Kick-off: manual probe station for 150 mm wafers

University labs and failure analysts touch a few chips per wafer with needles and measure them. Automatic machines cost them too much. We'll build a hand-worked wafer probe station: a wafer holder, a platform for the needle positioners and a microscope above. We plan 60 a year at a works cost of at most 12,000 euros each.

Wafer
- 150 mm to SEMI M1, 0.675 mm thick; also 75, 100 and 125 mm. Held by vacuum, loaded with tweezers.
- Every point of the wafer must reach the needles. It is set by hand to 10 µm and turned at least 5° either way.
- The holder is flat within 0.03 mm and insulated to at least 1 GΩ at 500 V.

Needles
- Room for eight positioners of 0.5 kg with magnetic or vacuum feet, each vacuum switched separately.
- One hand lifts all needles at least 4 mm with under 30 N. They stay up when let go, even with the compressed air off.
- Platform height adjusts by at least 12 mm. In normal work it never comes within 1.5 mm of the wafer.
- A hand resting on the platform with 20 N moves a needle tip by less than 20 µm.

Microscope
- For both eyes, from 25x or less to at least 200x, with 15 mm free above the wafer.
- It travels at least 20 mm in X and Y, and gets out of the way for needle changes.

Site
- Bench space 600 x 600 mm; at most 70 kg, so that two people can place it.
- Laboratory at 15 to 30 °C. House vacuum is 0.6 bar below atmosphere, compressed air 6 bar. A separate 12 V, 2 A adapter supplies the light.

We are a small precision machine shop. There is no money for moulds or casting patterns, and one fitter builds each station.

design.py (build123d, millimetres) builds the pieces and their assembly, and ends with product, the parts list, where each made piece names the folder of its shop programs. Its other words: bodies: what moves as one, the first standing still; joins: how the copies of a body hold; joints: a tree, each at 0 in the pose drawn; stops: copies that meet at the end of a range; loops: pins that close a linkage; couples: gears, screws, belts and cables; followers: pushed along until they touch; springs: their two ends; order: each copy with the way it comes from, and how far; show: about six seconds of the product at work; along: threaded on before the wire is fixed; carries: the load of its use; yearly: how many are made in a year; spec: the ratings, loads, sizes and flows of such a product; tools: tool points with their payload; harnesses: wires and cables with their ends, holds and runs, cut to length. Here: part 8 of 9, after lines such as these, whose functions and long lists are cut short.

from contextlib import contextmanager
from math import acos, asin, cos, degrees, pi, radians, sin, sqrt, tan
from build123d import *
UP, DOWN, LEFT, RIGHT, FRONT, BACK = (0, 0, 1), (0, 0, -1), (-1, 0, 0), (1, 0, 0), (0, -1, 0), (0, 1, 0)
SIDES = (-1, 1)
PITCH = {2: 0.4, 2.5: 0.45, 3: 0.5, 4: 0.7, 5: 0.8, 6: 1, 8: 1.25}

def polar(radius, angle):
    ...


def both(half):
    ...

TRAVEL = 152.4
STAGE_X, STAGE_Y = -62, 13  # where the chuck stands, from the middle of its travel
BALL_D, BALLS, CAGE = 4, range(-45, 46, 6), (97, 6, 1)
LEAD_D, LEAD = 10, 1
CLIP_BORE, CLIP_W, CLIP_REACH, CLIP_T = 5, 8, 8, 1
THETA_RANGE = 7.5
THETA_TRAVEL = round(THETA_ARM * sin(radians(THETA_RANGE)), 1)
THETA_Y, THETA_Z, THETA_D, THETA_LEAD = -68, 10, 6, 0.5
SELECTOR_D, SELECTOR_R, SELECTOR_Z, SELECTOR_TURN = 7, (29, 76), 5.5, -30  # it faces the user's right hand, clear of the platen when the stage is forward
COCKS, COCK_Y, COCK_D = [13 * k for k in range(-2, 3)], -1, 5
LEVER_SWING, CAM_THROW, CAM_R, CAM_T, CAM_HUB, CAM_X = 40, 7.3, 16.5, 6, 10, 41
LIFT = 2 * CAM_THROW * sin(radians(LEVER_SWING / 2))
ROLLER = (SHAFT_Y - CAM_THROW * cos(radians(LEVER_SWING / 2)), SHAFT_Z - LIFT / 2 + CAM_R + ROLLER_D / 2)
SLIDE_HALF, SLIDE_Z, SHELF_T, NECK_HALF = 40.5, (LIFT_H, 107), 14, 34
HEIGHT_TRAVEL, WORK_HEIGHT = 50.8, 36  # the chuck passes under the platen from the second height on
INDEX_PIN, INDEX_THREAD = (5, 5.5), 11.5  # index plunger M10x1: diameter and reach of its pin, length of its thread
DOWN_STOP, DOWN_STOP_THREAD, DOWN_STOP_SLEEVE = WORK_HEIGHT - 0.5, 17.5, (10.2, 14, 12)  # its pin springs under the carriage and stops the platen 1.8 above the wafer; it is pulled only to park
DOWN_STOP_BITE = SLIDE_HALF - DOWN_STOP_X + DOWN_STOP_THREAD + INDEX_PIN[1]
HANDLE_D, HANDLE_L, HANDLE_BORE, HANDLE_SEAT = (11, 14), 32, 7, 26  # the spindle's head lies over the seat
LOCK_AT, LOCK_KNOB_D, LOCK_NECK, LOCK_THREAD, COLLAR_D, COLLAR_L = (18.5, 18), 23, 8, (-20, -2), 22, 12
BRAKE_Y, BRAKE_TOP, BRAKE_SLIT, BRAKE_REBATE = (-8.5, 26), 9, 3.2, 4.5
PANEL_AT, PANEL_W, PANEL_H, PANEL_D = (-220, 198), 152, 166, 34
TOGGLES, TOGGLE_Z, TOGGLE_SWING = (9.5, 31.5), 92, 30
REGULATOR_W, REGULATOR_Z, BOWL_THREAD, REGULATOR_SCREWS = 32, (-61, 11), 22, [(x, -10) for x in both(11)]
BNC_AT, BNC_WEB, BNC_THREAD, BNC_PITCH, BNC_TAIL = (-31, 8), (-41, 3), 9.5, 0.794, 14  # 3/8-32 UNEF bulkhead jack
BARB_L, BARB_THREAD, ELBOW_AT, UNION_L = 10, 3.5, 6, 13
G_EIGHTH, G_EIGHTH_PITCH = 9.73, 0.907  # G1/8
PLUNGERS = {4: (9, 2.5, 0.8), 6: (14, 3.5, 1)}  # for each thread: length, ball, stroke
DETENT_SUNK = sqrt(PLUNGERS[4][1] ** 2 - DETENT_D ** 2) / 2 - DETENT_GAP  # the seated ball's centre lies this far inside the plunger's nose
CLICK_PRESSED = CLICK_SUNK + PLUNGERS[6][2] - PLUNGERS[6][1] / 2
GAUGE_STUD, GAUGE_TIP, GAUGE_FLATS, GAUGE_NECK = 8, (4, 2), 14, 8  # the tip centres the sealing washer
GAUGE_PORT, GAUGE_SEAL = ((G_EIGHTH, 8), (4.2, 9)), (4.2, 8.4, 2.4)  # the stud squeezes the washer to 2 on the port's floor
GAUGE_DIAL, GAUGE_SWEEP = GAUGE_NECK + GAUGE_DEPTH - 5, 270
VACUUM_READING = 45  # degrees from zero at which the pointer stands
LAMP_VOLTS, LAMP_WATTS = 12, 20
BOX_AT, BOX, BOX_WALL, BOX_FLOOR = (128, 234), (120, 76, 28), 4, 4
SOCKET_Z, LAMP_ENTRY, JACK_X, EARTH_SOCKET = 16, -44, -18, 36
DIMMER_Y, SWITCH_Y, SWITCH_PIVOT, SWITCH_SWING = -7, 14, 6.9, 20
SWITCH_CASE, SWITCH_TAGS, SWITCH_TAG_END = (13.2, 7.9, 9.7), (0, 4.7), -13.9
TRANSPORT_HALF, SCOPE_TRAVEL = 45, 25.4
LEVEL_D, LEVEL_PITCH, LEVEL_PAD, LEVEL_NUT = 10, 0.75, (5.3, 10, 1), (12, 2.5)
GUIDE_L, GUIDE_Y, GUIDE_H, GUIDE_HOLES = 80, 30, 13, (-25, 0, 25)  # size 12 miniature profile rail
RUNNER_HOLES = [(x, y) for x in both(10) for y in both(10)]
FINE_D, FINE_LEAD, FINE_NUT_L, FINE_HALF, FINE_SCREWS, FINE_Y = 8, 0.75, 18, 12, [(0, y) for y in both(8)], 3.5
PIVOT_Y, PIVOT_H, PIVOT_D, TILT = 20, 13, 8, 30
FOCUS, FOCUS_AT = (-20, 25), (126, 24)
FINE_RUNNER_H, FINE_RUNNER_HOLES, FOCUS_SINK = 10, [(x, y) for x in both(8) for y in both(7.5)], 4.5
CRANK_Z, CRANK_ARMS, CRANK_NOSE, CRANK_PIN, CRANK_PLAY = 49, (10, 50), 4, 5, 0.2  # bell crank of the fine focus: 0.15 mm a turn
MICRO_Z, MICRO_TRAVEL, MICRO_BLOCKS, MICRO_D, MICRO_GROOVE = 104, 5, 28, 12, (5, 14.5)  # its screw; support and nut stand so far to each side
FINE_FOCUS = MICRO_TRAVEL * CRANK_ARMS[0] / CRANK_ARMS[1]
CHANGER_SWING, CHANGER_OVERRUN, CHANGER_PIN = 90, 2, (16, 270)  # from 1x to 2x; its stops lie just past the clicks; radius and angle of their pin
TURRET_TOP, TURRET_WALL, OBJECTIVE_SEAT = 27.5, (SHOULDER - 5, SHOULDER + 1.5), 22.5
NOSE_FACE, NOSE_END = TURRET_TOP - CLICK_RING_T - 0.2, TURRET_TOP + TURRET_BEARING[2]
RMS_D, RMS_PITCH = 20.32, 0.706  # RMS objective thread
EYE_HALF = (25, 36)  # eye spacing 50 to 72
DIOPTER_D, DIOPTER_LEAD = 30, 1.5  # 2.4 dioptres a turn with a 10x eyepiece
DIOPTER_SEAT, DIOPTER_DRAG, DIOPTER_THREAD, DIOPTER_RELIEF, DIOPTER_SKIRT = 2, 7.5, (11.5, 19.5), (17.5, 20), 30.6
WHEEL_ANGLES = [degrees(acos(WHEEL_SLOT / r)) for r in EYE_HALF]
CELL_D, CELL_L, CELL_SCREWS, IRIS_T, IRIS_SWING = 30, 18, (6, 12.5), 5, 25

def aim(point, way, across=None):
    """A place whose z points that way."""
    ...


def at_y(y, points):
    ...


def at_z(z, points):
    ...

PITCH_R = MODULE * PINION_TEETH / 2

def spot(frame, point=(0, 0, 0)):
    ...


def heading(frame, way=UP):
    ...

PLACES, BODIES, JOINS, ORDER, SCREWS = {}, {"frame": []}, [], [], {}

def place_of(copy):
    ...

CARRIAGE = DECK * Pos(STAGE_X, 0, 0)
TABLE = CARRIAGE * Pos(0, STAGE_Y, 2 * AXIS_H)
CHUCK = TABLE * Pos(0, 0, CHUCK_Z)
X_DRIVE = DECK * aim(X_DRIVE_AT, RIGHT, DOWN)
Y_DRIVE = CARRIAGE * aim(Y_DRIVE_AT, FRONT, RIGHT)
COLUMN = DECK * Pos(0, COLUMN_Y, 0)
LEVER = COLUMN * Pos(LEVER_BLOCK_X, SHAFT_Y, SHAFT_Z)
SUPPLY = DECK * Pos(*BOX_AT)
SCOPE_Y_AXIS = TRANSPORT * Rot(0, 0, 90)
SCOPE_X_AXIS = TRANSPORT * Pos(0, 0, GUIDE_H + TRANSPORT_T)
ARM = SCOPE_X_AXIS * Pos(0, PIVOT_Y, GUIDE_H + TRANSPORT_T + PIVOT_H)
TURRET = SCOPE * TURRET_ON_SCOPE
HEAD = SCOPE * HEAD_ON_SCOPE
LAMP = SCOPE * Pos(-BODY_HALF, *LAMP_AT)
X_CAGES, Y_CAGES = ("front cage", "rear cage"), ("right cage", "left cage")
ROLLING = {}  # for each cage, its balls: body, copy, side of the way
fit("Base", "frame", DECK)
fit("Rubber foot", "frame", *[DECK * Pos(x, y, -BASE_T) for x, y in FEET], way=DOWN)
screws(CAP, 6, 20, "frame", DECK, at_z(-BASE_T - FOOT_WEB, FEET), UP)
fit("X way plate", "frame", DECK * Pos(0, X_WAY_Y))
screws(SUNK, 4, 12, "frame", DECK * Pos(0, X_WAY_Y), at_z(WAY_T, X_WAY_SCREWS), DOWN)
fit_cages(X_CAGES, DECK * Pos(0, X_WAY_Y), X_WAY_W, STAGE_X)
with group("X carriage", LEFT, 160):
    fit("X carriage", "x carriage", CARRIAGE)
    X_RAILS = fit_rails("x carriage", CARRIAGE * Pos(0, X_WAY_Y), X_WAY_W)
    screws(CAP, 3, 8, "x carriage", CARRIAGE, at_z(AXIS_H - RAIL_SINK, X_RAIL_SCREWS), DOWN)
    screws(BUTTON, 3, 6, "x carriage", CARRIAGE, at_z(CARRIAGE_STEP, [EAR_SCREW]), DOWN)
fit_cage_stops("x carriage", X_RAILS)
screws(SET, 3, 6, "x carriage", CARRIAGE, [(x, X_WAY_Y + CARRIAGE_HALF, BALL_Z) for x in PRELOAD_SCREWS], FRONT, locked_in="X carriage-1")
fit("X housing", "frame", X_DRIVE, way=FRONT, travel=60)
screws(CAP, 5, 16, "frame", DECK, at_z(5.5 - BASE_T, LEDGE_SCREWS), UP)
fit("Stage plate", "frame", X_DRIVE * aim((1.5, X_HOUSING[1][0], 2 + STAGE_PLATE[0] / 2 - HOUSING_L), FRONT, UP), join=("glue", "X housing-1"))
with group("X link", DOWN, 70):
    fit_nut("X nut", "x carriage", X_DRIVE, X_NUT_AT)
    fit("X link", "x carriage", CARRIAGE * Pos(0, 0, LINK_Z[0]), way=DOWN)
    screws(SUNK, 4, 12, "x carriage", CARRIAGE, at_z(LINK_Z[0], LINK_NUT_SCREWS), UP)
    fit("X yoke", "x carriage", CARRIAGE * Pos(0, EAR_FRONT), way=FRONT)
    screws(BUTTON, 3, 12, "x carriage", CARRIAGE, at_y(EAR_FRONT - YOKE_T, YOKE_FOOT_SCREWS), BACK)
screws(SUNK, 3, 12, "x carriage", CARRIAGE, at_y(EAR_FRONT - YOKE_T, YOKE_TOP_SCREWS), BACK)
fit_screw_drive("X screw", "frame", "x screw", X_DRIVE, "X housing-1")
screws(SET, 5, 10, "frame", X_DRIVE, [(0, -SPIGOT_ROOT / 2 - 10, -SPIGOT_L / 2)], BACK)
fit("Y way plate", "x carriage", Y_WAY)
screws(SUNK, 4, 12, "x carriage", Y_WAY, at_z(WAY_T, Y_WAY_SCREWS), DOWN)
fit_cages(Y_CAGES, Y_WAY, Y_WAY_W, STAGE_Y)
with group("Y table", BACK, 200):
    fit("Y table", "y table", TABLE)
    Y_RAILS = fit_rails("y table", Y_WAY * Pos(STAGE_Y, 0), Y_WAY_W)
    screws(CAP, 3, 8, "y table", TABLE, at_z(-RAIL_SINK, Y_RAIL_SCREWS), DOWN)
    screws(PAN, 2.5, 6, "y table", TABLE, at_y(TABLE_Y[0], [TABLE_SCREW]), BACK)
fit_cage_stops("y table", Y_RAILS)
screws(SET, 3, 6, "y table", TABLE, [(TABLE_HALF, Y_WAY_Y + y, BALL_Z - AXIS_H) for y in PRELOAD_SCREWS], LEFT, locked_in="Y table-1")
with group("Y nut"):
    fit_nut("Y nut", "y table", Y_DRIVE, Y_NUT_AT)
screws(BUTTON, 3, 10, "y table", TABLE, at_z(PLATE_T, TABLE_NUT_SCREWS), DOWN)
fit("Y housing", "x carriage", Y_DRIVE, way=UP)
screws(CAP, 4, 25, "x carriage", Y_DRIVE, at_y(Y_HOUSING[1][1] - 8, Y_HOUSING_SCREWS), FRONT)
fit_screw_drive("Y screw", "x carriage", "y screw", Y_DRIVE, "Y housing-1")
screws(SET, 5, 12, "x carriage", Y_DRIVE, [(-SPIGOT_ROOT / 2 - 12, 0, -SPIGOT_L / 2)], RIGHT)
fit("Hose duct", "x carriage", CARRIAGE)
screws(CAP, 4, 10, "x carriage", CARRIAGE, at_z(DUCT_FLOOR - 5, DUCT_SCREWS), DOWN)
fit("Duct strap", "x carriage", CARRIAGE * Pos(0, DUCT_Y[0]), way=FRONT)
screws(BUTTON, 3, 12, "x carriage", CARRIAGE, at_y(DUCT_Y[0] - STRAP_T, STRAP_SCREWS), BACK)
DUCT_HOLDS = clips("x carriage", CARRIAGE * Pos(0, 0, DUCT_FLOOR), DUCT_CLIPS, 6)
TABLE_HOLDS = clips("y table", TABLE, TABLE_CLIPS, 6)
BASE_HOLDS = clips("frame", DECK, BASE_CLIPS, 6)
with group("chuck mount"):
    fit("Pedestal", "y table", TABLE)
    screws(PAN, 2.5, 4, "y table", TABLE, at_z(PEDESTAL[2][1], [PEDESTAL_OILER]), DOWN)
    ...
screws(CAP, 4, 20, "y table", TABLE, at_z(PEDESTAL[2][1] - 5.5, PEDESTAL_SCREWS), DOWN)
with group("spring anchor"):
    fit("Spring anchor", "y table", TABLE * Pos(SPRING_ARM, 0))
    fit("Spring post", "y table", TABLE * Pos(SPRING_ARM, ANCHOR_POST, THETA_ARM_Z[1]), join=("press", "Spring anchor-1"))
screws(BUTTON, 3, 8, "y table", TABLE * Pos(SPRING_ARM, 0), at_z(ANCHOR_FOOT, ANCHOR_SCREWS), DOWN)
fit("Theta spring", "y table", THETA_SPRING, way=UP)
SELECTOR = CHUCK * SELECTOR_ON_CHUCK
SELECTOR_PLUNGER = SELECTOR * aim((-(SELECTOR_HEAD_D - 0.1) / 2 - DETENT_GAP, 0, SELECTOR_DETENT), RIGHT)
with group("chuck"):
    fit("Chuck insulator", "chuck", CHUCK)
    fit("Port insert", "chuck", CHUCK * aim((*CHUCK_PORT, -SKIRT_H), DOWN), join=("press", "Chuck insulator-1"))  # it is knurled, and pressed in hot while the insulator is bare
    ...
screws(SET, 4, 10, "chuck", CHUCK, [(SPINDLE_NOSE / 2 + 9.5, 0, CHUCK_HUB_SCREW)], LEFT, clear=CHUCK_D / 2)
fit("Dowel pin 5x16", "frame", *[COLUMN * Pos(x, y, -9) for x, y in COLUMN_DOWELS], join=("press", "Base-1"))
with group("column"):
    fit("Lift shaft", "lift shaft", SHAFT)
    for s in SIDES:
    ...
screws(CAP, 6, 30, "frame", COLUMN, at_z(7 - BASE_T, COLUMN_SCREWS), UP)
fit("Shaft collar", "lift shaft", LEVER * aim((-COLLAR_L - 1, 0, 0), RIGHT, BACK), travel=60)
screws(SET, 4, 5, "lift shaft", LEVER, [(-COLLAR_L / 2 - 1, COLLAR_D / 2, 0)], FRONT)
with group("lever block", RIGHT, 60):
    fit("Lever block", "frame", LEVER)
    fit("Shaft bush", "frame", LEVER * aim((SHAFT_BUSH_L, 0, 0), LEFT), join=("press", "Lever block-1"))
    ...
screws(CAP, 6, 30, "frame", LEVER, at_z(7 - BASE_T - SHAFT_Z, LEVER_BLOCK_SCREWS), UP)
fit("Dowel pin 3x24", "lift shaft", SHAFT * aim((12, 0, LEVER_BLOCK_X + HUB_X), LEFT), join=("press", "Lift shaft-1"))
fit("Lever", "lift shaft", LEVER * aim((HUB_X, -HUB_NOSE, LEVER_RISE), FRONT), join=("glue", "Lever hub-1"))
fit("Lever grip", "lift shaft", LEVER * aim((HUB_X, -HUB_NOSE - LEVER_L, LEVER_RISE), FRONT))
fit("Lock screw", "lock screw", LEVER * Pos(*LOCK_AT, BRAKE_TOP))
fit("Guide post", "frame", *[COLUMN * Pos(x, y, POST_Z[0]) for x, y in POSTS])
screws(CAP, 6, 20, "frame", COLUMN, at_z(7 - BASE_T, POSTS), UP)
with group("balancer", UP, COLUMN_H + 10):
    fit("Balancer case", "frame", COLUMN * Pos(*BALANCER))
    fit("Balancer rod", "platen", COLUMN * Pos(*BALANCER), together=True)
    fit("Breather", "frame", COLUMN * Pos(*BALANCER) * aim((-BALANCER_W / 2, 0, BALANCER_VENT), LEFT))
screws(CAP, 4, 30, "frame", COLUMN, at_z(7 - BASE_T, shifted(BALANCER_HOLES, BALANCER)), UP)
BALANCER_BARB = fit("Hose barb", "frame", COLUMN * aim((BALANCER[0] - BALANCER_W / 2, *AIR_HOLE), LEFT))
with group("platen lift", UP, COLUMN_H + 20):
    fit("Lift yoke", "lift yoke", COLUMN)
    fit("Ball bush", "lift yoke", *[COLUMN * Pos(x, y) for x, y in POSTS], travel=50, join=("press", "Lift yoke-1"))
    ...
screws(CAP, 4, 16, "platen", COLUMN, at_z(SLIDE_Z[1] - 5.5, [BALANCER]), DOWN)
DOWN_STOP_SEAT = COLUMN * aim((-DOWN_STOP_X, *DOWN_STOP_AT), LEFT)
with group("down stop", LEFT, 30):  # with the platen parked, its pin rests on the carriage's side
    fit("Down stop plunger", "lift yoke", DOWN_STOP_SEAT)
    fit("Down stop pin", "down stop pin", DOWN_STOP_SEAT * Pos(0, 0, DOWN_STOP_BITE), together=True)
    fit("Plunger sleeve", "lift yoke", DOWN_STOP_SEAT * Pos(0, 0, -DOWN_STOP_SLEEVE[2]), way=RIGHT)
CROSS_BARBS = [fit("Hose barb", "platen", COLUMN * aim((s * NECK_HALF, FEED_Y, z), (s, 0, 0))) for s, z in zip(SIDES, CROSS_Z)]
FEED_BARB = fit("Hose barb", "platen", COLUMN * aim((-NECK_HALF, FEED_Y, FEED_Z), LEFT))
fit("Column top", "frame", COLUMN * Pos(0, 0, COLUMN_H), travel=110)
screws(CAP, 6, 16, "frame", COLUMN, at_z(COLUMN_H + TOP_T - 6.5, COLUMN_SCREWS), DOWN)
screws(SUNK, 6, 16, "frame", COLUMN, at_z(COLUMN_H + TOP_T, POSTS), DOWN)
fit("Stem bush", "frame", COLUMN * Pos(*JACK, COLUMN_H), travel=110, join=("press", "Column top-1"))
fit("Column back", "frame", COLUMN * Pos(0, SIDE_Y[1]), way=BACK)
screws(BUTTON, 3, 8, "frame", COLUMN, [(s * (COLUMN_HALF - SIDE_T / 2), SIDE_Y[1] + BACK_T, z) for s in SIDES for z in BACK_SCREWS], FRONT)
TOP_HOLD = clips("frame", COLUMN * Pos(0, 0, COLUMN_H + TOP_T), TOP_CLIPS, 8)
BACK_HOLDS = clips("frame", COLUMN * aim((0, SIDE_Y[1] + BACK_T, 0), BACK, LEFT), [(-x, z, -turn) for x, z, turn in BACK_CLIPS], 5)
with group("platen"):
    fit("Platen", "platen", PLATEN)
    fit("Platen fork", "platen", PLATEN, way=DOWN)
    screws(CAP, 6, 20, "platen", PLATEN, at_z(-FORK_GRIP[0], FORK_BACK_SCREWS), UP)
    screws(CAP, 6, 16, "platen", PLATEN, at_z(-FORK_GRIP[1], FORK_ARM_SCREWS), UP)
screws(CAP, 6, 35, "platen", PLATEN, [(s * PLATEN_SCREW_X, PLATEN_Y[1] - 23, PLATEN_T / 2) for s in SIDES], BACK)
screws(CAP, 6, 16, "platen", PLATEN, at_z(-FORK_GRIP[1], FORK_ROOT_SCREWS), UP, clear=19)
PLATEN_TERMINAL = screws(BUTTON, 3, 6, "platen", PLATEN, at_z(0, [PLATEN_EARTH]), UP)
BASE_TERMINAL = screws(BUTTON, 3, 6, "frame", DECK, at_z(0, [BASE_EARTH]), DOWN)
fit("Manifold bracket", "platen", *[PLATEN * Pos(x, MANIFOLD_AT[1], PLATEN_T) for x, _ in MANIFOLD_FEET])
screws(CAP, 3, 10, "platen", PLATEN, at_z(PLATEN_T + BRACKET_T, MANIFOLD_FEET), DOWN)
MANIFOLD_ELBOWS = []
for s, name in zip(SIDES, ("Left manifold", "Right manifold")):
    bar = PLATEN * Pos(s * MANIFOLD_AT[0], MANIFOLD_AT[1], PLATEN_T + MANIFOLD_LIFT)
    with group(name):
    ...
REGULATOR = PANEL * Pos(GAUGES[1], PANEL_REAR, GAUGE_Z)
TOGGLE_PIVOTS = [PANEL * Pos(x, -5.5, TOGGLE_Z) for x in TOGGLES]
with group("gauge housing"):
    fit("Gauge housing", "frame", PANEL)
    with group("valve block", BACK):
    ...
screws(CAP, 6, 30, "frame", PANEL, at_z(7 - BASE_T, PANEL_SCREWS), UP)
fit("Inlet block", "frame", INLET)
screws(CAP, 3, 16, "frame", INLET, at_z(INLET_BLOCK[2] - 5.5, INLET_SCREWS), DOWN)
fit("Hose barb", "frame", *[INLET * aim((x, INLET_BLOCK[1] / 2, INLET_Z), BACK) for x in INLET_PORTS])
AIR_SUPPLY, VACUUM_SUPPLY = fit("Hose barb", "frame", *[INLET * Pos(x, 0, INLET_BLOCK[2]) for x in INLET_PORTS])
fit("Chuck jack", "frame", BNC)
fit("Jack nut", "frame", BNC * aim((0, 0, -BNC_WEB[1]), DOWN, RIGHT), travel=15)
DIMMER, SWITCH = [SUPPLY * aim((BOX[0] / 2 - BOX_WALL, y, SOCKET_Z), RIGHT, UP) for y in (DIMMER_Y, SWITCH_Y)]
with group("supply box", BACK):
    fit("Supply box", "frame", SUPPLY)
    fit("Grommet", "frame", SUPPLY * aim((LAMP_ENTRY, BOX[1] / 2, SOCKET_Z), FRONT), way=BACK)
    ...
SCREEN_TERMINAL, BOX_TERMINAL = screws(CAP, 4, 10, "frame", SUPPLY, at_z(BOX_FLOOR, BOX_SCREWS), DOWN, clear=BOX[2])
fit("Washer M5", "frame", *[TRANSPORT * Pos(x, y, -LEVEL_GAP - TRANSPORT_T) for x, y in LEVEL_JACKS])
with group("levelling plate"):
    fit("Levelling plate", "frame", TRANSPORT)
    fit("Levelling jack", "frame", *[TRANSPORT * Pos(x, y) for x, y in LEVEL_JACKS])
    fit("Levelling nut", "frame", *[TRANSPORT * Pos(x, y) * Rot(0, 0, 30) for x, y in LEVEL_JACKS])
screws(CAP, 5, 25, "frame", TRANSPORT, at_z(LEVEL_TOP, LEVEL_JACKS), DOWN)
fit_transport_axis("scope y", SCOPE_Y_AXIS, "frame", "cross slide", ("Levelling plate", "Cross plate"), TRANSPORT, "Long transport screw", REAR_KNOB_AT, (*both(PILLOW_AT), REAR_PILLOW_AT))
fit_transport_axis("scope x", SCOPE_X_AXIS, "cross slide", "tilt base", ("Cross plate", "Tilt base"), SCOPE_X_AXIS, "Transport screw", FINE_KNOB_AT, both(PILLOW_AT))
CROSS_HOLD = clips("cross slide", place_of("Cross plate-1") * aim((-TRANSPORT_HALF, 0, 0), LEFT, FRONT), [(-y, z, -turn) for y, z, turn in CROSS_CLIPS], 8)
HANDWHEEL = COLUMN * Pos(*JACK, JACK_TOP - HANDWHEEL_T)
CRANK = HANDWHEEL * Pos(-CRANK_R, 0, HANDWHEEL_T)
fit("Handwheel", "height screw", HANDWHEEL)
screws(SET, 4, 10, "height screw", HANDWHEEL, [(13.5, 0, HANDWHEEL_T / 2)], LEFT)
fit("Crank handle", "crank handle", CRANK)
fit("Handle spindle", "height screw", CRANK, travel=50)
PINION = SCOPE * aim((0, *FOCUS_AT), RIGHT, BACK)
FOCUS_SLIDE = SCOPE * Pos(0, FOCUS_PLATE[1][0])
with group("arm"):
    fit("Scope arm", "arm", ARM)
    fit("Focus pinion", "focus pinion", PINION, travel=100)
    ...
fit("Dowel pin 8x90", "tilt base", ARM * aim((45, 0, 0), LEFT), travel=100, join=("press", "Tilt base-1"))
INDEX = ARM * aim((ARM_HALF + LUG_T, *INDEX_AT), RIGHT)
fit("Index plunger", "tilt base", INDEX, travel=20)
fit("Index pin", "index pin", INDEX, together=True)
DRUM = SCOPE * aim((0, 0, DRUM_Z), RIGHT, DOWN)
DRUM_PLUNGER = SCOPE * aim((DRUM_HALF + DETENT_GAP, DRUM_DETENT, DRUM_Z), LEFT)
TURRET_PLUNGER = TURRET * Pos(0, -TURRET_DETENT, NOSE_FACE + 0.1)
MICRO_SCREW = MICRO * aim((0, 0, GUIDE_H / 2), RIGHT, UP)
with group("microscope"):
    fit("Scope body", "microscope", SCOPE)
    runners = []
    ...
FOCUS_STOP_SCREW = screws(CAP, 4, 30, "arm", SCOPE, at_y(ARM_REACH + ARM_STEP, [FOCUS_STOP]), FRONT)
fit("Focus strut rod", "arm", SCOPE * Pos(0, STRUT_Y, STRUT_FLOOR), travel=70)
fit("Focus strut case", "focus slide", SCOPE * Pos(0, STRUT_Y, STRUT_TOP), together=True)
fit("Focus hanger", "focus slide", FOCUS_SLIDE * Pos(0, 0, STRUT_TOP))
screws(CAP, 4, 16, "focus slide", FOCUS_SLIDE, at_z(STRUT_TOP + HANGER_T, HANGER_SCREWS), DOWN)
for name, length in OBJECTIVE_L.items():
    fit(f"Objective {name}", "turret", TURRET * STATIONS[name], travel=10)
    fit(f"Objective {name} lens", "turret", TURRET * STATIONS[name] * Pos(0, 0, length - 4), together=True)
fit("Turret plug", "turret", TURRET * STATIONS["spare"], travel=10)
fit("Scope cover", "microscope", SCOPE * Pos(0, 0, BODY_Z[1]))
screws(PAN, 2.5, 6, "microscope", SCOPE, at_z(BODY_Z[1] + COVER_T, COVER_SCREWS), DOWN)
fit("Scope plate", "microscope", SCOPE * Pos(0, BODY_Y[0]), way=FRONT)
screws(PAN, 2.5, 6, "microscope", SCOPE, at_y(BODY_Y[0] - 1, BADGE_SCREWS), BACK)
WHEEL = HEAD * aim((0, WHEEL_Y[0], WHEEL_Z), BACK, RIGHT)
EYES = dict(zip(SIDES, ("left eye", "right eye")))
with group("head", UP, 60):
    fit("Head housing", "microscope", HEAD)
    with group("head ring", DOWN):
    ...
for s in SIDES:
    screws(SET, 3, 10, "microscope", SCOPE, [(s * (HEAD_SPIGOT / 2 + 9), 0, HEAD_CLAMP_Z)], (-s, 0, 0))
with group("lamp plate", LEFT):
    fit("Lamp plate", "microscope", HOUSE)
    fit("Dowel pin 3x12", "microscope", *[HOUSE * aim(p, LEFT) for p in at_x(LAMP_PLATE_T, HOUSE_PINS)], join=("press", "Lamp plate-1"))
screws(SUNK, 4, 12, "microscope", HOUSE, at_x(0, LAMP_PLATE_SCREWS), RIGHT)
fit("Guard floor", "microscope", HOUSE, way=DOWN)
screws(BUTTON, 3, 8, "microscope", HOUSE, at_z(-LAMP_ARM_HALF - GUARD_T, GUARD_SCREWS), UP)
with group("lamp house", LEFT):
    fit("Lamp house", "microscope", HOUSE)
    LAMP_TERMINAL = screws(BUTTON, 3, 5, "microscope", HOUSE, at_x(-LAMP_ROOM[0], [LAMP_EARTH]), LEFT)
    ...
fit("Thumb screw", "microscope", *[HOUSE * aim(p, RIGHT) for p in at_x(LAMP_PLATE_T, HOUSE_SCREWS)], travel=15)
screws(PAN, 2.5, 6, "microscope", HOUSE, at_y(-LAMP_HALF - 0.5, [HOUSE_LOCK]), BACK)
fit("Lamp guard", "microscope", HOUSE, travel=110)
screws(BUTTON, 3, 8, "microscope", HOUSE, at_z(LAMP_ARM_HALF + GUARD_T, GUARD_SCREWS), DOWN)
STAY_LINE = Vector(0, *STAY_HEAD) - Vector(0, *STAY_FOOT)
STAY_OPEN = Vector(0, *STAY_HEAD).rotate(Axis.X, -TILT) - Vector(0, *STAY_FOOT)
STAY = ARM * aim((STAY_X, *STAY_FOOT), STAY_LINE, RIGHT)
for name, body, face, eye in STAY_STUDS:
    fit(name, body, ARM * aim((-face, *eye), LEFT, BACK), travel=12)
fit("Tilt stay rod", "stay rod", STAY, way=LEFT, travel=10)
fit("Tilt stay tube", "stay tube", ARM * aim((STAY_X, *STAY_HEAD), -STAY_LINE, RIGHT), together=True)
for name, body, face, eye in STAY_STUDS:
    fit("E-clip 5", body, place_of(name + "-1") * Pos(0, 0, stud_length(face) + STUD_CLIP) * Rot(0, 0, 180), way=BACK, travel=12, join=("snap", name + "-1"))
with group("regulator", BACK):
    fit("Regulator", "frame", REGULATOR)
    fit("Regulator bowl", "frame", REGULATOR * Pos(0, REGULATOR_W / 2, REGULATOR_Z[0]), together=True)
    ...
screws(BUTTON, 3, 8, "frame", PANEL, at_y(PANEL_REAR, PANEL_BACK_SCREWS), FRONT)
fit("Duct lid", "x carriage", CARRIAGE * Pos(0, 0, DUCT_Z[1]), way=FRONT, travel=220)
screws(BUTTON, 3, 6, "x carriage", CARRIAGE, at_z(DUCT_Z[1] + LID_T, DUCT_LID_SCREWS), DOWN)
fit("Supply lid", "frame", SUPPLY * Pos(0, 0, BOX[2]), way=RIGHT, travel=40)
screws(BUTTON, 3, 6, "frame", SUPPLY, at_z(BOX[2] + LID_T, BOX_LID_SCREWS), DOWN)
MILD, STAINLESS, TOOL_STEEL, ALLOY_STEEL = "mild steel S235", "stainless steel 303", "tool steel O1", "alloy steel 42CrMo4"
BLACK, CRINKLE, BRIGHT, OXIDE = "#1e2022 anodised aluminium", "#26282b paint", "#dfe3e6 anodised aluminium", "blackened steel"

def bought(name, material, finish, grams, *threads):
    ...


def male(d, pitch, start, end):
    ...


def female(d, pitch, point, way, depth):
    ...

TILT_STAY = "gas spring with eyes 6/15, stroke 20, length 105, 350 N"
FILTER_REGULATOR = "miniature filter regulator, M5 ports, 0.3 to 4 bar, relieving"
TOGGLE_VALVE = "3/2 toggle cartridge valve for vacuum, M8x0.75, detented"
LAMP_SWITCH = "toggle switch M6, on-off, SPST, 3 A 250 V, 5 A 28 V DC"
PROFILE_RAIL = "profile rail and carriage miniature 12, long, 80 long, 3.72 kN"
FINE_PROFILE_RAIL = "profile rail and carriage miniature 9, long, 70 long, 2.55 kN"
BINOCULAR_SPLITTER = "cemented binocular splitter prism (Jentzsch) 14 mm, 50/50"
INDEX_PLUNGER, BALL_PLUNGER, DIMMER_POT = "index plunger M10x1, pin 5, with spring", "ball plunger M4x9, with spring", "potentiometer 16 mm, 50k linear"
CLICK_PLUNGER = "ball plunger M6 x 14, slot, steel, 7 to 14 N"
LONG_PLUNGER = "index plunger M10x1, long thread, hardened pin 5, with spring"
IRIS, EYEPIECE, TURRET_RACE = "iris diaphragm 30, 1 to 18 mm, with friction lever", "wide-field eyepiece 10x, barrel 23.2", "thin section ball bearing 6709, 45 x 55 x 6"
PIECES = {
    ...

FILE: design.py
    "Tilt stay tube": bought(TILT_STAY, "steel", "black paint", 40),
    "Tilt stay rod": bought(TILT_STAY, "steel", OXIDE, 17),
    "Regulator": bought(FILTER_REGULATOR, "aluminium", BRIGHT, 120, female(G_EIGHTH, G_EIGHTH_PITCH, (0, 0, 0), BACK, GAUGE_PORT[0][1]), *[female(3, PITCH[3], p, BACK, 6) for p in at_y(0, REGULATOR_SCREWS)],
                        *[female(5, PITCH[5], (s * REGULATOR_W / 2, REGULATOR_W / 2, 0), (-s, 0, 0), 5) for s in SIDES], female(BOWL_THREAD, 1, (0, REGULATOR_W / 2, REGULATOR_Z[0]), UP, 8)),
    "Regulator bowl": bought(FILTER_REGULATOR, "PC", "#9a6a34 plastic", 7, male(BOWL_THREAD, 1, 0, 6)),
    "Regulator knob": bought(FILTER_REGULATOR, "acetal (POM)", "black plastic", 5),
    "Toggle valve": bought(TOGGLE_VALVE, "brass", "nickel", 10, male(8, 0.75, -5, -11.5)),
    "Toggle lever": bought(TOGGLE_VALVE, "acetal (POM)", "black plastic", 1),
    **{piece + part: bought(name, *rest) for piece, name in (("Vacuum gauge", "back-entry pressure gauge 40, vacuum -1 to 0 bar, G1/8"), ("Air gauge", "back-entry pressure gauge 40, 0 to 6 bar, G1/8"))
       for part, *rest in ((" stem", "brass", "brass", 23, male(G_EIGHTH, G_EIGHTH_PITCH, 0, -GAUGE_STUD)), (" case", MILD, "black paint", 47),
                           (" dial", "aluminium", "white paint", 1.5), (" pointer", "aluminium", "black paint", 0.15))},
    "Chuck jack": bought("BNC bulkhead jack 50 ohm, 3/8-32, solder cup, PTFE, 500 V", "brass", "nickel", 8, male(BNC_THREAD, BNC_PITCH, 0, -9)),
    "Jack nut": bought("panel nut 3/8-32", "brass", "nickel", 1.4, female(BNC_THREAD, BNC_PITCH, (0, 0, 0), UP, 2.4)),
    "Earth socket": bought("bare earthing banana socket 4 mm, M8x1", "brass", "nickel", 6, male(8, 1, 0, -10)),
    "Lamp switch": bought(LAMP_SWITCH, "brass", "nickel", 3, male(6, 0.75, 0, 9)),
    "Lamp switch lever": bought(LAMP_SWITCH, "brass", "chrome", 0.6),
    "Switch nut": bought("panel nut M6x0.75", "brass", "nickel", 0.5, female(6, 0.75, (0, 0, 0), UP, 2)),
    "Potentiometer": bought(DIMMER_POT, "steel", "zinc steel", 6, male(7, 0.75, 0, 7)),
    "Potentiometer shaft": bought(DIMMER_POT, "aluminium", "aluminium", 1.5),
    "Panel nut": bought("panel nut M7x0.75", "brass", "nickel", 0.8, female(7, 0.75, (0, 0, 0), UP, 2)),
    "Levelling nut": bought("panel nut M10x0.75", "brass", "nickel", 1, female(LEVEL_D, LEVEL_PITCH, (0, 0, 0), UP, LEVEL_NUT[1])),
    "Guide rail": bought(PROFILE_RAIL, "bearing steel", "ground steel", 52),
    "Guide runner": bought(PROFILE_RAIL, "bearing steel", "ground steel", 54, *[female(3, PITCH[3], p, DOWN, 3.8) for p in at_z(GUIDE_H, RUNNER_HOLES)]),
    "Fine rail": bought(FINE_PROFILE_RAIL, "bearing steel", "ground steel", 27),
    "Fine runner": bought(FINE_PROFILE_RAIL, "bearing steel", "ground steel", 26, *[female(3, PITCH[3], p, DOWN, 3) for p in at_z(FINE_RUNNER_H, FINE_RUNNER_HOLES)]),
    "Index plunger": bought(INDEX_PLUNGER, "steel", OXIDE, 10, male(10, 1, 0, -INDEX_THREAD)),
    "Index pin": bought(INDEX_PLUNGER, "steel", "black plastic", 8),
    "Down stop plunger": bought(LONG_PLUNGER, "steel", OXIDE, 12, male(10, 1, 0, -DOWN_STOP_THREAD)),
    "Down stop pin": bought(LONG_PLUNGER, "steel", "black plastic", 9),
    "Detent plunger": bought(BALL_PLUNGER, "steel", OXIDE, 0.6, male(4, PITCH[4], 0, -PLUNGERS[4][0])),
    "Detent ball": bought(BALL_PLUNGER, "bearing steel", "steel", 0.06),
    "Click plunger": bought(CLICK_PLUNGER, "steel", OXIDE, 2.4, male(6, PITCH[6], 0, -PLUNGERS[6][0])),
    "Click ball": bought(CLICK_PLUNGER, "bearing steel", "steel", 0.18),
    **{f"Objective {power}{part}": bought(f"long working distance objective {power} / {aperture}, RMS thread, parfocal 95", *rest) for power, aperture in (("2.25x", 0.04), ("8x", 0.15), ("25x", 0.31))
       for part, *rest in (("", "brass", "chrome", 110, male(RMS_D, RMS_PITCH, 0, -4.5)), (" lens", "glass", "clear glass", 1.5))},
    "Eyepiece": bought(EYEPIECE, "aluminium", BLACK, 40),
    "Eyepiece lens": bought(EYEPIECE, "glass", "clear glass", 2.5),
    "Tube lens": bought("achromatic doublet 20 mm, f 160 mm, coated", "glass", "clear glass", 4),
    "Changer achromat": bought("achromatic doublet 12.5 mm, f 50 mm, coated 400-700 nm", "glass", "clear glass", 1),
    "Changer concave lens": bought("singlet lens 12 mm, plano-concave, f -25 mm, glass", "glass", "clear glass", 0.8),
    "Collector lens": bought("aspheric condenser lens 25 mm, f 20 mm", "glass", "clear glass", 7),
    "Heat filter": bought("heat absorbing glass KG1, 25 mm, 3 thick, toughened", "glass", "clear glass", 3.7),
    "Diffuser": bought("ground glass diffuser 25 mm, 2 thick, 600 grit", "glass", "clear glass", 2.5),
    "Relay lens": bought("singlet lens 15 mm, plano-convex, f 50 mm, glass", "glass", "clear glass", 1.1),
    "Half mirror": bought("plate beam splitter 50/50, 18 x 26 x 1.5", "glass", "clear glass", 1.8),
    "Fold mirror": bought("front surface mirror 18 x 26 x 1.5", "glass", "chrome", 1.8),
    "Inclining prism": bought("Bauernfeind (30-60-90) prism 16 x 22, BK7, long leg silvered, 60 degree deviation", "glass", "clear glass", 12),
    "Splitter prism": bought(BINOCULAR_SPLITTER, "glass", "clear glass", 4.4),
    "Crossing prism": bought(BINOCULAR_SPLITTER, "glass", "clear glass", 8.8),
    "Side prism": bought("right-angle prism 15 mm", "glass", "clear glass", 4),
    "Long side prism": bought("right-angle prism 15 mm with 14 mm compensating block", "glass", "clear glass", 12),
    "Iris": bought(IRIS, "brass", OXIDE, 10),
    "Iris ring": bought(IRIS, "brass", OXIDE, 5),
    "Lamp socket": bought("ceramic lamp socket G4, 24 V 10 A, with silicone leads", "steatite", "white plastic", 5),
    "Halogen bulb": bought("halogen lamp G4 12 V 20 W", "quartz glass", "clear glass", 1.5),
}
for name, piece in PIECES.items():
    if "bought" not in piece:
        piece["folder"] = name.lower().replace(" ", "_")


def joint(name, kind, on, moves, frame, way=UP, span=None, **more):
    return {"name": name, "type": kind, "on": on, "moves": moves, "at": spot(frame), "axis": heading(frame, way), **({"range": [round(v, 3) for v in span]} if span else {}), **more}


def unscrewed(length, lead):
    """The degrees that take a screw right off that length of thread."""
    return 0, 360 * (length / lead + 0.5)


def turns(span, lead):
    """The degrees through which a right-hand screw turns to move its nut over that span, along the screw's own axis."""
    return sorted(-360 * v / lead for v in span)


def lead_screw(follows, drive, lead, nut, screw):
    return {"follows": follows, "drive": drive, "ratio": -lead / 360, "between": [nut, screw]}


def rolling(cage, drive, way, rail):
    """The balls roll on the 45 degree flanks of way and rail, and take their cage half as far as the slide goes."""
    spin, common = degrees(1 / (BALL_D * cos(radians(45)))), {"drive": drive, "friction": True, "planet": True}  # a straight cage, not a turning carrier
    return [{"follows": cage, "ratio": 0.5, "between": [ROLLING[cage][0][1], way], **common},
            *[{"follows": ball, "ratio": -side * spin, "between": [copy, rail], **common} for ball, copy, side in ROLLING[cage]]]


def barb_tip(fitting):
    """The place of a fitting's open end; its z points along the hose."""
    return place_of(fitting) * (aim((BARB_L + 2, 0, ELBOW_AT), RIGHT) if "elbow" in fitting else Pos(0, 0, BARB_L + UNION_L * ("union" in fitting)))


def mouth(fitting):
    return spot(barb_tip(fitting), DOWN)


def vacuum(inlet, outlet, bore, **valve):
    return {"of": "air", "bar": 0.6, "in": inlet, "out": outlet, "bore": bore, **valve}  # 0.6 bar below the atmosphere, so the air runs from outlet to inlet


def stop(name, at, *between):
    return {"joint": name, "at": round(at, 3), "between": list(between)}


X_RANGE, Y_RANGE = [[s * TRAVEL / 2 - at for s in SIDES] for at in (STAGE_X, STAGE_Y)]
PLATEN_CLEAR = {"height wheel": -360 * WORK_HEIGHT / LEAD}
FOCUS_RATIO = -radians(PITCH_R)
MICRO_TURNS = turns(both(MICRO_TRAVEL), FINE_LEAD)
CRANK_SWING = degrees(asin(MICRO_TRAVEL / CRANK_ARMS[1]))
WHEEL_RANGE = (0, WHEEL_ANGLES[1] - WHEEL_ANGLES[0])
CHANGER_RANGE = (-CHANGER_OVERRUN, CHANGER_SWING + CHANGER_OVERRUN)
DETENT_RANGE = (DETENT_SUNK - PLUNGERS[4][1] / 2, 0)
COCK_COUNT = 2 * len(COCKS)

JOINTS = [
    joint("x knob", "hinge", "frame", "x screw", X_DRIVE, UP, turns(X_RANGE, LEAD), after=PLATEN_CLEAR),
    joint("x axis", "slide", "frame", "x carriage", CARRIAGE, RIGHT, X_RANGE),
    joint("x half nut", "slide", "frame", "x half nut", place_of("Backlash nut-1"), UP, X_RANGE),
    *[joint(cage, "slide", "frame", cage, place_of(f"Ball cage-{k}"), RIGHT, [v / 2 for v in X_RANGE]) for k, cage in enumerate(X_CAGES, 1)],
    joint("y knob", "hinge", "x carriage", "y screw", Y_DRIVE, DOWN, turns(Y_RANGE, LEAD), after=PLATEN_CLEAR),
    joint("y axis", "slide", "x carriage", "y table", TABLE, BACK, Y_RANGE),
    joint("y half nut", "slide", "x carriage", "y half nut", place_of("Backlash nut-2"), DOWN, Y_RANGE),
    *[joint(cage, "slide", "x carriage", cage, place_of(f"Ball cage-{k}"), RIGHT, [v / 2 for v in Y_RANGE]) for k, cage in enumerate(Y_CAGES, 3)],
    *[joint(ball, "hinge", cage, ball, place_of(copy)) for cage, balls in ROLLING.items() for ball, copy, _ in balls],
    joint("theta knob", "hinge", "y table", "theta screw", place_of("Theta screw-1"), UP, turns(both(THETA_TRAVEL), THETA_LEAD)),
    joint("theta nut", "slide", "y table", "theta nut", place_of("Theta nut-1"), RIGHT, both(THETA_TRAVEL)),
    joint("theta", "hinge", "y table", "chuck", CHUCK, UP, both(THETA_RANGE)),
    joint("zone selector", "hinge", "chuck", "zone selector", SELECTOR * Pos(0, 0, sum(SELECTOR_R) / 2), holds_by=[SELECTOR_BALL, "Zone selector-1"]),
    joint("selector detent", "slide", "chuck", "selector ball", SELECTOR_PLUNGER, UP, DETENT_RANGE),
    joint("lever lock", "screw", "frame", "lock screw", place_of("Lock screw-1"), UP, unscrewed(-LOCK_THREAD[0] - BRAKE_TOP - BRAKE_SLIT / 2, PITCH[5]), pitch=PITCH[5], comes_out=True),
    joint("lever", "hinge", "frame", "lift shaft", LEVER, LEFT, (0, LEVER_SWING), after={"lever lock": 180}, holds_by=["Lever brake-1", "Lift shaft-1"]),
    joint("platen lift", "slide", "frame", "lift yoke", COLUMN, UP, (0, LIFT)),
    joint("rollers", "hinge", "lift yoke", "rollers", COLUMN * Pos(0, *ROLLER), RIGHT),  # each of the two rollers turns by itself
    joint("height wheel", "hinge", "lift yoke", "height screw", HANDWHEEL, UP, turns((0, HEIGHT_TRAVEL), LEAD)),
    joint("crank handle", "hinge", "height screw", "crank handle", CRANK * Pos(0, 0, HANDLE_SEAT / 2)),
    joint("platen height", "slide", "lift yoke", "platen", COLUMN * Pos(0, 0, SLIDE_Z[0]), UP, (0, HEIGHT_TRAVEL)),
    joint("down stop", "slide", "lift yoke", "down stop pin", DOWN_STOP_SEAT, UP, (-DOWN_STOP_BITE, 1), after=PLATEN_CLEAR, holds_by=["Down stop pin-1", "Down stop plunger-1"]),
    *[joint(f"cock {k}", "hinge", "platen", f"cock {k}", place_of(f"Vacuum cock-{k}"), holds_by=[f"O-ring 3.3x1-{k}", "Left manifold-1" if k <= len(COCKS) else "Right manifold-1"])
      for k in range(1, COCK_COUNT + 1)],
    *[joint(name, "hinge", "frame", body, pivot, LEFT, (0, TOGGLE_SWING), holds_by=[f"Toggle lever-{k}", f"Toggle valve-{k}"])
      for k, name, body, pivot in zip((1, 2), ("chuck vacuum", "manifold vacuum"), ("chuck toggle", "manifold toggle"), TOGGLE_PIVOTS)],
    joint("air pressure", "hinge", "frame", "regulator knob", place_of("Regulator knob-1"), holds_by=["Regulator knob-1", "Regulator-1"]),
    joint("vacuum reading", "hinge", "frame", "vacuum gauge", place_of("Vacuum gauge dial-1") * Pos(0, 0, PANEL_D), DOWN, (VACUUM_READING - GAUGE_SWEEP, VACUUM_READING), holds_by="load"),
    joint("air reading", "hinge", "frame", "air gauge", place_of("Air gauge dial-1") * Pos(0, 0, PANEL_D), DOWN, (0, GAUGE_SWEEP), holds_by="load"),
    joint("lamp switch", "hinge", "frame", "lamp switch", SWITCH * Pos(0, 0, SWITCH_PIVOT), BACK, (0, SWITCH_SWING), holds_by=["Lamp switch lever-1", "Lamp switch-1"]),
    joint("dimmer", "hinge", "frame", "dimmer", DIMMER, UP, both(150), holds_by=["Potentiometer shaft-1", "Potentiometer-1"]),
    joint("scope y knob", "hinge", "frame", "scope y screw", place_of("Long transport screw-1"), UP, turns(both(SCOPE_TRAVEL / 2), FINE_LEAD)),
    joint("scope y", "slide", "frame", "cross slide", SCOPE_Y_AXIS, RIGHT, both(SCOPE_TRAVEL / 2)),
    joint("scope x knob", "hinge", "cross slide", "scope x screw", place_of("Transport screw-1"), UP, turns(both(SCOPE_TRAVEL / 2), FINE_LEAD)),
    joint("scope x", "slide", "cross slide", "tilt base", SCOPE_X_AXIS, RIGHT, both(SCOPE_TRAVEL / 2)),
    joint("tilt latch", "slide", "tilt base", "index pin", INDEX, UP, (0, 6), holds_by=["Index pin-1", "Index plunger-1"]),
    joint("scope tilt", "hinge", "tilt base", "arm", ARM, LEFT, (0, TILT), after={"tilt latch": 6}, holds_by=["Index pin-1", "Scope arm-1"]),
    joint("stay swing", "hinge", "tilt base", "stay rod", STAY, LEFT, (0, STAY_LINE.get_angle(STAY_OPEN))),
    joint("stay stroke", "slide", "stay rod", "stay tube", STAY * Pos(0, 0, STAY_LINE.length / 2), UP, (0, STAY_OPEN.length - STAY_LINE.length)),
    joint("focus knob", "hinge", "arm", "focus pinion", PINION, UP, sorted(v / FOCUS_RATIO for v in FOCUS), holds_by=["Wave washer-1", "Friction washer-1"]),  # gib and gas spring hold it too
    joint("focus", "slide", "arm", "focus slide", FOCUS_SLIDE, UP, FOCUS),
    joint("fine focus", "screw", "focus slide", "fine focus", MICRO_SCREW, UP, MICRO_TURNS, pitch=FINE_LEAD),
    joint("fine crank", "hinge", "focus slide", "fine crank", FOCUS_SLIDE * Pos(0, -FINE_RUNNER_H / 2, CRANK_Z), BACK, both(CRANK_SWING)),
    joint("fine stage", "slide", "focus slide", "microscope", place_of("Fine rail-1"), RIGHT, both(FINE_FOCUS + 0.02)),
    joint("turret", "hinge", "microscope", "turret", TURRET * Pos(0, 0, (TURRET_TOP + NOSE_END) / 2), holds_by=["Click ball-1", "Click ring-1"]),
    joint("turret detent", "slide", "microscope", "turret ball", TURRET_PLUNGER, UP, (CLICK_PRESSED - PLUNGERS[6][2], 0)),
    joint("changer", "hinge", "microscope", "changer", DRUM, UP, CHANGER_RANGE, holds_by=[CHANGER_BALL, "Click plate-1"]),
    joint("changer detent", "slide", "microscope", "changer ball", DRUM_PLUNGER, UP, DETENT_RANGE),
    joint("iris", "hinge", "microscope", "iris ring", LAMP, RIGHT, both(IRIS_SWING), holds_by=["Iris ring-1", "Iris-1"]),
    joint("eye spacing", "hinge", "microscope", "spacing wheel", WHEEL, UP, WHEEL_RANGE),
    *[joint(body, "slide", "microscope", body, HEAD * Pos(s * EYE_HALF[0], 0), (s, 0, 0), (0, EYE_HALF[1] - EYE_HALF[0])) for s, body in EYES.items()],
    *[joint(body + " focus", "screw", body, body + " focus", place_of(f"Diopter sleeve-{k}"), UP, unscrewed(DIOPTER_THREAD[1] - DIOPTER_THREAD[0], DIOPTER_LEAD), pitch=DIOPTER_LEAD, comes_out=True,
            holds_by=[f"O-ring 29x1-{k}", f"Diopter sleeve-{k}"]) for k, body in enumerate(EYES.values(), 1)],
]


def hose_end(fitting):
    return {"on": fitting, "by": "fitting", "at": spot(barb_tip(fitting)), "out": heading(barb_tip(fitting))}


def ring_end(screw, out, d=3):
    return {"on": screw, "by": f"ring M{d}", "at": spot(place_of(screw)), "out": list(out), "row": heading(place_of(screw))}


def tag_end(copy, at, out, by="solder", **more):
    return {"on": copy, "by": by, "at": spot(place_of(copy), at), "out": heading(place_of(copy), out), **more}


def board_end(connector):
    return {"board": "Dimmer board-1", "ref": connector}


def clipped(**copies):
    return {name: {"by": copy, "at": spot(place_of(copy), (0, 0, CLIP_BORE / 2 + CLIP_T)), "along": heading(place_of(copy), RIGHT)} for name, copy in copies.items()}


def gripped(**copies):
    return {name: {"by": copy, "at": spot(place_of(copy), (0, 0, BOX_WALL / 2)), "along": heading(place_of(copy))} for name, copy in copies.items()}


def stripped(grommet):
    """The cable's jacket ends just inside that grommet."""
    return {"on": grommet, "by": "strip", "at": spot(place_of(grommet), (0, 0, BOX_WALL + 4)), "along": heading(place_of(grommet))}


def hose(name, after, start, end, *route, **holds):
    return {"name": name, "after": after, "ends": {"a": hose_end(start), "b": hose_end(end)}, "holds": holds, "runs": [["a", *route, "b"]], "cables": [{**HOSE, "from": "a", "to": "b"}]}


def tied_to_regulator(turn, z):
    """A cable tie round the hose and the regulator's barrel."""
    return {"tie": "Regulator-1", "at": spot(REGULATOR * Pos(0, REGULATOR_W / 2), (*polar((REGULATOR_W + HOSE["d"]) / 2, turn), z)), "along": list(UP)}


HOSE = {"kind": "black soft PU hose, bore 2.5", "d": 4}
LAMP_AMPS = round(LAMP_WATTS / LAMP_VOLTS, 1)

# Vacuum, 0.6 bar below atmosphere, from the house line at the inlet block to the valve block: gauge; toggle 1 to the chuck; toggle 2 to both manifolds.
# Air, 6 bar, from the house line at the inlet block to the regulator: 3 bar to the cylinder that counterbalances the platen.
# 12 V 2 A from a separate mains adapter to the power socket: lamp switch, fuse and dimmer on the board, then smooth DC to the 20 W lamp, 1.7 A; the lead's screen earths the microscope.
# The chuck top has a coax of its own to the BNC jack at the left rear, far from the lamp supply; its screen is earthed there only; the platen is bonded to the base, and the base to the earth socket.
HARNESSES = [
    {"name": "Chuck hose and lead", "after": "Jack nut-1",
     "ends": {"port": hose_end(CHUCK_BARB), "valve": hose_end(OUTLET_BARBS[0]), "chuck": ring_end(CHUCK_TERMINAL, FRONT), "jack": tag_end("Chuck jack-1", (0, 0, -BNC_TAIL), DOWN)},
     "holds": clipped(table=TABLE_HOLDS[0], y_moving=TABLE_HOLDS[1], y_fixed=DUCT_HOLDS[0], x_moving=DUCT_HOLDS[1], x_fixed=BASE_HOLDS[0], middle=BASE_HOLDS[1], left=BASE_HOLDS[2]),
     "runs": [["port", 75, [-52, 88, 86], "table"], ["chuck", 105, [-42, 48, 102], [-42, 90, 86], "table"],
              {"via": ["table", 72, [10, 98, 80.5], "y_moving", 148, [38, -6, 79], "y_fixed", 95, [38, 106, 77.5], "x_moving", 172, [158, 147, 64], "x_fixed"], "cover": "bonded"},
              {"via": ["x_fixed", 145, "middle", 115, "left"], "cover": "bonded"},
              ["left", 125, [-180, 221, 78], "valve"], ["left", 120, [-146, 228, 55], [-120, 254, 55], "jack"]],
     "cables": [{**HOSE, "from": "port", "to": "valve"}, {"kind": "RG178 coax", "d": 1.8, "from": "chuck", "to": "jack", "amps": 1}]},
    hose("Manifold feed", "@gauge housing", OUTLET_BARBS[1], FEED_BARB, 195, [-170, 221, 99], [-125, 205, 100], [-80, 183, 122]),
    hose("Left manifold hose", "@gauge housing", CROSS_BARBS[0], MANIFOLD_ELBOWS[0], 150, [-99, 170, 166], [-125, 160, 168], [-148, 142, 166]),
    hose("Right manifold hose", "@gauge housing", CROSS_BARBS[1], MANIFOLD_ELBOWS[1], 142, [110, 160, 154], [148, 140, 163]),
    hose("Gauge hose", "@regulator", GAUGE_BARB, "Gauge union-1", 100, [-182, 283, 176]),
    hose("Vacuum supply", "@regulator", VACUUM_SUPPLY, VALVE_INLET, 145, [-78, 300, 103], [-94, 290, 115], [-108, 281, 96], [-118, 277, 64], "base", 120, [-195, 243, 85], **clipped(base=BASE_HOLDS[3])),
    hose("Air supply", "@regulator", AIR_SUPPLY, AIR_INLET, 105, [-100, 300, 102], [-126, 276, 116], "barrel", 45, barrel=tied_to_regulator(135, -52)),
    hose("Air hose", "@regulator", AIR_OUTLET, BALANCER_BARB, 27, "barrel", 135, [-84, 258, 118], [-76, 278, 70], barrel=tied_to_regulator(0, -38)),
    {"name": "Platen bond", "after": "@gauge housing", "ends": {"platen": ring_end(PLATEN_TERMINAL, (*polar(1, -110), 0)), "base": ring_end(BASE_TERMINAL, FRONT)},
     "runs": [["platen", 136, [-236, -46, 80], "base"]], "wires": [["EARTH", "platen.1", "base.1", "AWG18 silicone black"]]},
    {"name": "Power lead", "after": "@supply box",
     "ends": {"socket": tag_end("Power socket-1", (0, 0, -13), DOWN, row=list(RIGHT), pitch=3.5), "board": board_end("J1"),
              "switch": tag_end("Lamp switch-1", (sum(SWITCH_TAGS) / 2, 0, SWITCH_TAG_END), DOWN, row=list(UP), pitch=SWITCH_TAGS[1] - SWITCH_TAGS[0])},
     "holds": {"fork": {"at": spot(SUPPLY, (-6, SWITCH_Y, SOCKET_Z)), "along": list(RIGHT)}},
     "runs": [["socket", 18, "fork", 50, "switch"], ["fork", 12, "board"]],
     "wires": [["SUPPLY", "socket.1", "switch.1", "AWG22 silicone red", LAMP_AMPS], ["VIN", "switch.2", "board.1", "AWG22 silicone orange", LAMP_AMPS],
               ["GND", "socket.2", "board.2", "AWG22 silicone black", LAMP_AMPS]]},
    {"name": "Earth lead", "after": BOX_TERMINAL, "ends": {"socket": tag_end("Earth socket-1", (0, 0, -14), DOWN), "base": ring_end(BOX_TERMINAL, BACK, 4)},
     "runs": [["socket", 30, "base"]], "wires": [["EARTH", "socket.1", "base.1", "AWG20 silicone green-yellow"]]},
    {"name": "Dimmer lead", "after": "@supply box", "ends": {"knob": tag_end("Potentiometer-1", (0, 8.25, -6), BACK, row=list(RIGHT), pitch=3), "board": board_end("J3")},
     "runs": [["knob", 58, "board"]],
     "wires": [["WIPER", "knob.2", "board.1", "AWG26 silicone white"], ["CHARGE", "knob.3", "board.2", "AWG26 silicone yellow"], ["DISCHARGE", "knob.1", "board.3", "AWG26 silicone blue"]]},
    {"name": "Lamp lead", "after": "@lamp house",
     "ends": {"lamp": tag_end("Lamp socket-1", (0, 8.75, -3.5), BACK, "lead", row=list(RIGHT), pitch=3), "board": board_end("J2"),
              "lamp_strip": stripped("Grommet-2"), "box_strip": stripped("Grommet-1"),
              "lamp_earth": ring_end(LAMP_TERMINAL, DOWN), "box_earth": ring_end(SCREEN_TERMINAL, LEFT, 4)},  # the ring in the lamp house is a bare one, for the heat
     "holds": {**gripped(house="Grommet-2", box="Grommet-1"), **clipped(cross=CROSS_HOLD, top=TOP_HOLD, upper=BACK_HOLDS[0], lower=BACK_HOLDS[1])},
     "runs": [["lamp", 54, "lamp_strip", 6, "house"], ["lamp_earth", 32, "lamp_strip"],
              ["house", 230, [-116, 76, 264], [-98, 76, 250], [-66, 80, 245], [-50, 100, 256], [-48, 130, 284], "cross", 160, [-64, 195, 298], [-60, 240, 292],
               "top", 135, [-39, 320, 258], "upper", 80, "lower", 135, [72, 316, 112], [84, 305, 72], "box"],
              ["box", 6, "box_strip", 30, "board"], ["box_strip", 28, "box_earth"]],
     "cables": [{"kind": "2x0.34 screened PTFE cable", "d": 4.3, "from": "box_strip", "to": "lamp_strip",
                 "cores": [["LAMP", "1", "1", "red", LAMP_AMPS], ["GND", "2", "2", "black", LAMP_AMPS], ["EARTH", "3", "3", "screen", 0]]}],
     "wires": [["LAMP", "board.2", "box_strip.1", "AWG22 PTFE red", LAMP_AMPS], ["GND", "board.1", "box_strip.2", "AWG22 PTFE black", LAMP_AMPS],
               ["LAMP", "lamp_strip.1", "lamp.1", "AWG22 PTFE red", LAMP_AMPS], ["GND", "lamp_strip.2", "lamp.2", "AWG22 PTFE black", LAMP_AMPS],
               ["EARTH", "box_earth.1", "box_strip.3", "AWG22 PTFE green-yellow"], ["EARTH", "lamp_strip.3", "lamp_earth.1", "AWG22 PTFE green-yellow"]]},
]

product = {
    "name": "Manual wafer probe station, 150 mm",
    "yearly": 60,
    "pieces": PIECES,

    "bodies": BODIES,
    "joins": JOINS,
    "joints": JOINTS,
    "stops": [
        stop("x axis", X_RANGE[0], "X nut-1", "X housing-1"), stop("x axis", X_RANGE[1], "Backlash nut-1", "X housing-1"),
        stop("y axis", Y_RANGE[0], "Backlash nut-2", "Y housing-1"), stop("y axis", Y_RANGE[1], "Y nut-1", "Y housing-1"),
        *[stop("theta nut", at, "Theta nut-1", "Pedestal-1") for at in both(THETA_TRAVEL)],
        *[stop("lever", at, "Lever hub-1", "Lever block-1") for at in (0, LEVER_SWING)],
        stop("platen lift", 0, "Lift yoke-1", "Base-1"),
        stop("platen height", 0, "Platen carriage-1", "Lift yoke-1"), stop("platen height", HEIGHT_TRAVEL, "Height nut-1", "Height screw-1"),
        *[stop(name, at, f"Transport nut-{k + 1}", f"Screw support-{3 * k + n + 1}") for k, name in enumerate(("scope y", "scope x")) for n, at in enumerate(both(SCOPE_TRAVEL / 2))],
        *[stop("scope tilt", at, "Scope arm-1", "Tilt base-1") for at in (0, TILT)],
        *[stop("changer", at, "Click plate-1", CHANGER_STOP) for at in CHANGER_RANGE],
        *[stop("focus", at, "Focus slide-1", FOCUS_STOP_SCREW) for at in FOCUS],
        stop("fine focus", MICRO_TURNS[0], "Fine focus screw-1", "Screw support-6"), stop("fine focus", MICRO_TURNS[1], "Fine focus screw-1", "Transport nut-3"),
    ],
    "couples": [
        lead_screw("x axis", "x knob", LEAD, "X nut-1", "Lead screw-1"),
        lead_screw("y axis", "y knob", LEAD, "Y nut-1", "Lead screw-2"),
        lead_screw("x half nut", "x knob", LEAD, "Backlash nut-1", "Lead screw-1"),
        lead_screw("y half nut", "y knob", LEAD, "Backlash nut-2", "Lead screw-2"),
        *rolling("front cage", "x axis", "X way plate-1", "Stage rail-2"), *rolling("rear cage", "x axis", "X way plate-1", "Stage rail-1"),
        *rolling("right cage", "y axis", "Y way plate-1", "Stage rail-4"), *rolling("left cage", "y axis", "Y way plate-1", "Stage rail-3"),
        lead_screw("theta nut", "theta knob", THETA_LEAD, "Theta nut-1", "Theta screw-1"),
        lead_screw("platen height", "height wheel", LEAD, "Height nut-1", "Height screw-1"),
        lead_screw("scope y", "scope y knob", FINE_LEAD, "Transport nut-1", "Long transport screw-1"),
        lead_screw("scope x", "scope x knob", FINE_LEAD, "Transport nut-2", "Transport screw-1"),
        {"follows": "focus", "drive": "focus knob", "ratio": FOCUS_RATIO, "between": ["Focus rack-1", "Focus pinion-1"]},
    ],
    "followers": [
        {"joint": "theta", "between": ["Theta arm-1", "Theta nut-1"], "toward": -1},
        {"joint": "platen lift", "between": ["Bearing 625 outer-2", "Lift cam-2"], "toward": -1},
        {"joint": "fine crank", "between": ["Fine focus crank-1", "Fine focus screw-1"], "toward": -1},
        {"joint": "fine stage", "between": ["Dowel pin 5x20-1", "Fine focus crank-1"], "toward": -1},
        {"joint": "turret detent", "between": ["Click ball-1", "Click ring-1"], "toward": 1},
        {"joint": "changer detent", "between": [CHANGER_BALL, "Click plate-1"], "toward": 1},
        {"joint": "selector detent", "between": [SELECTOR_BALL, "Zone selector-1"], "toward": 1},
    ],
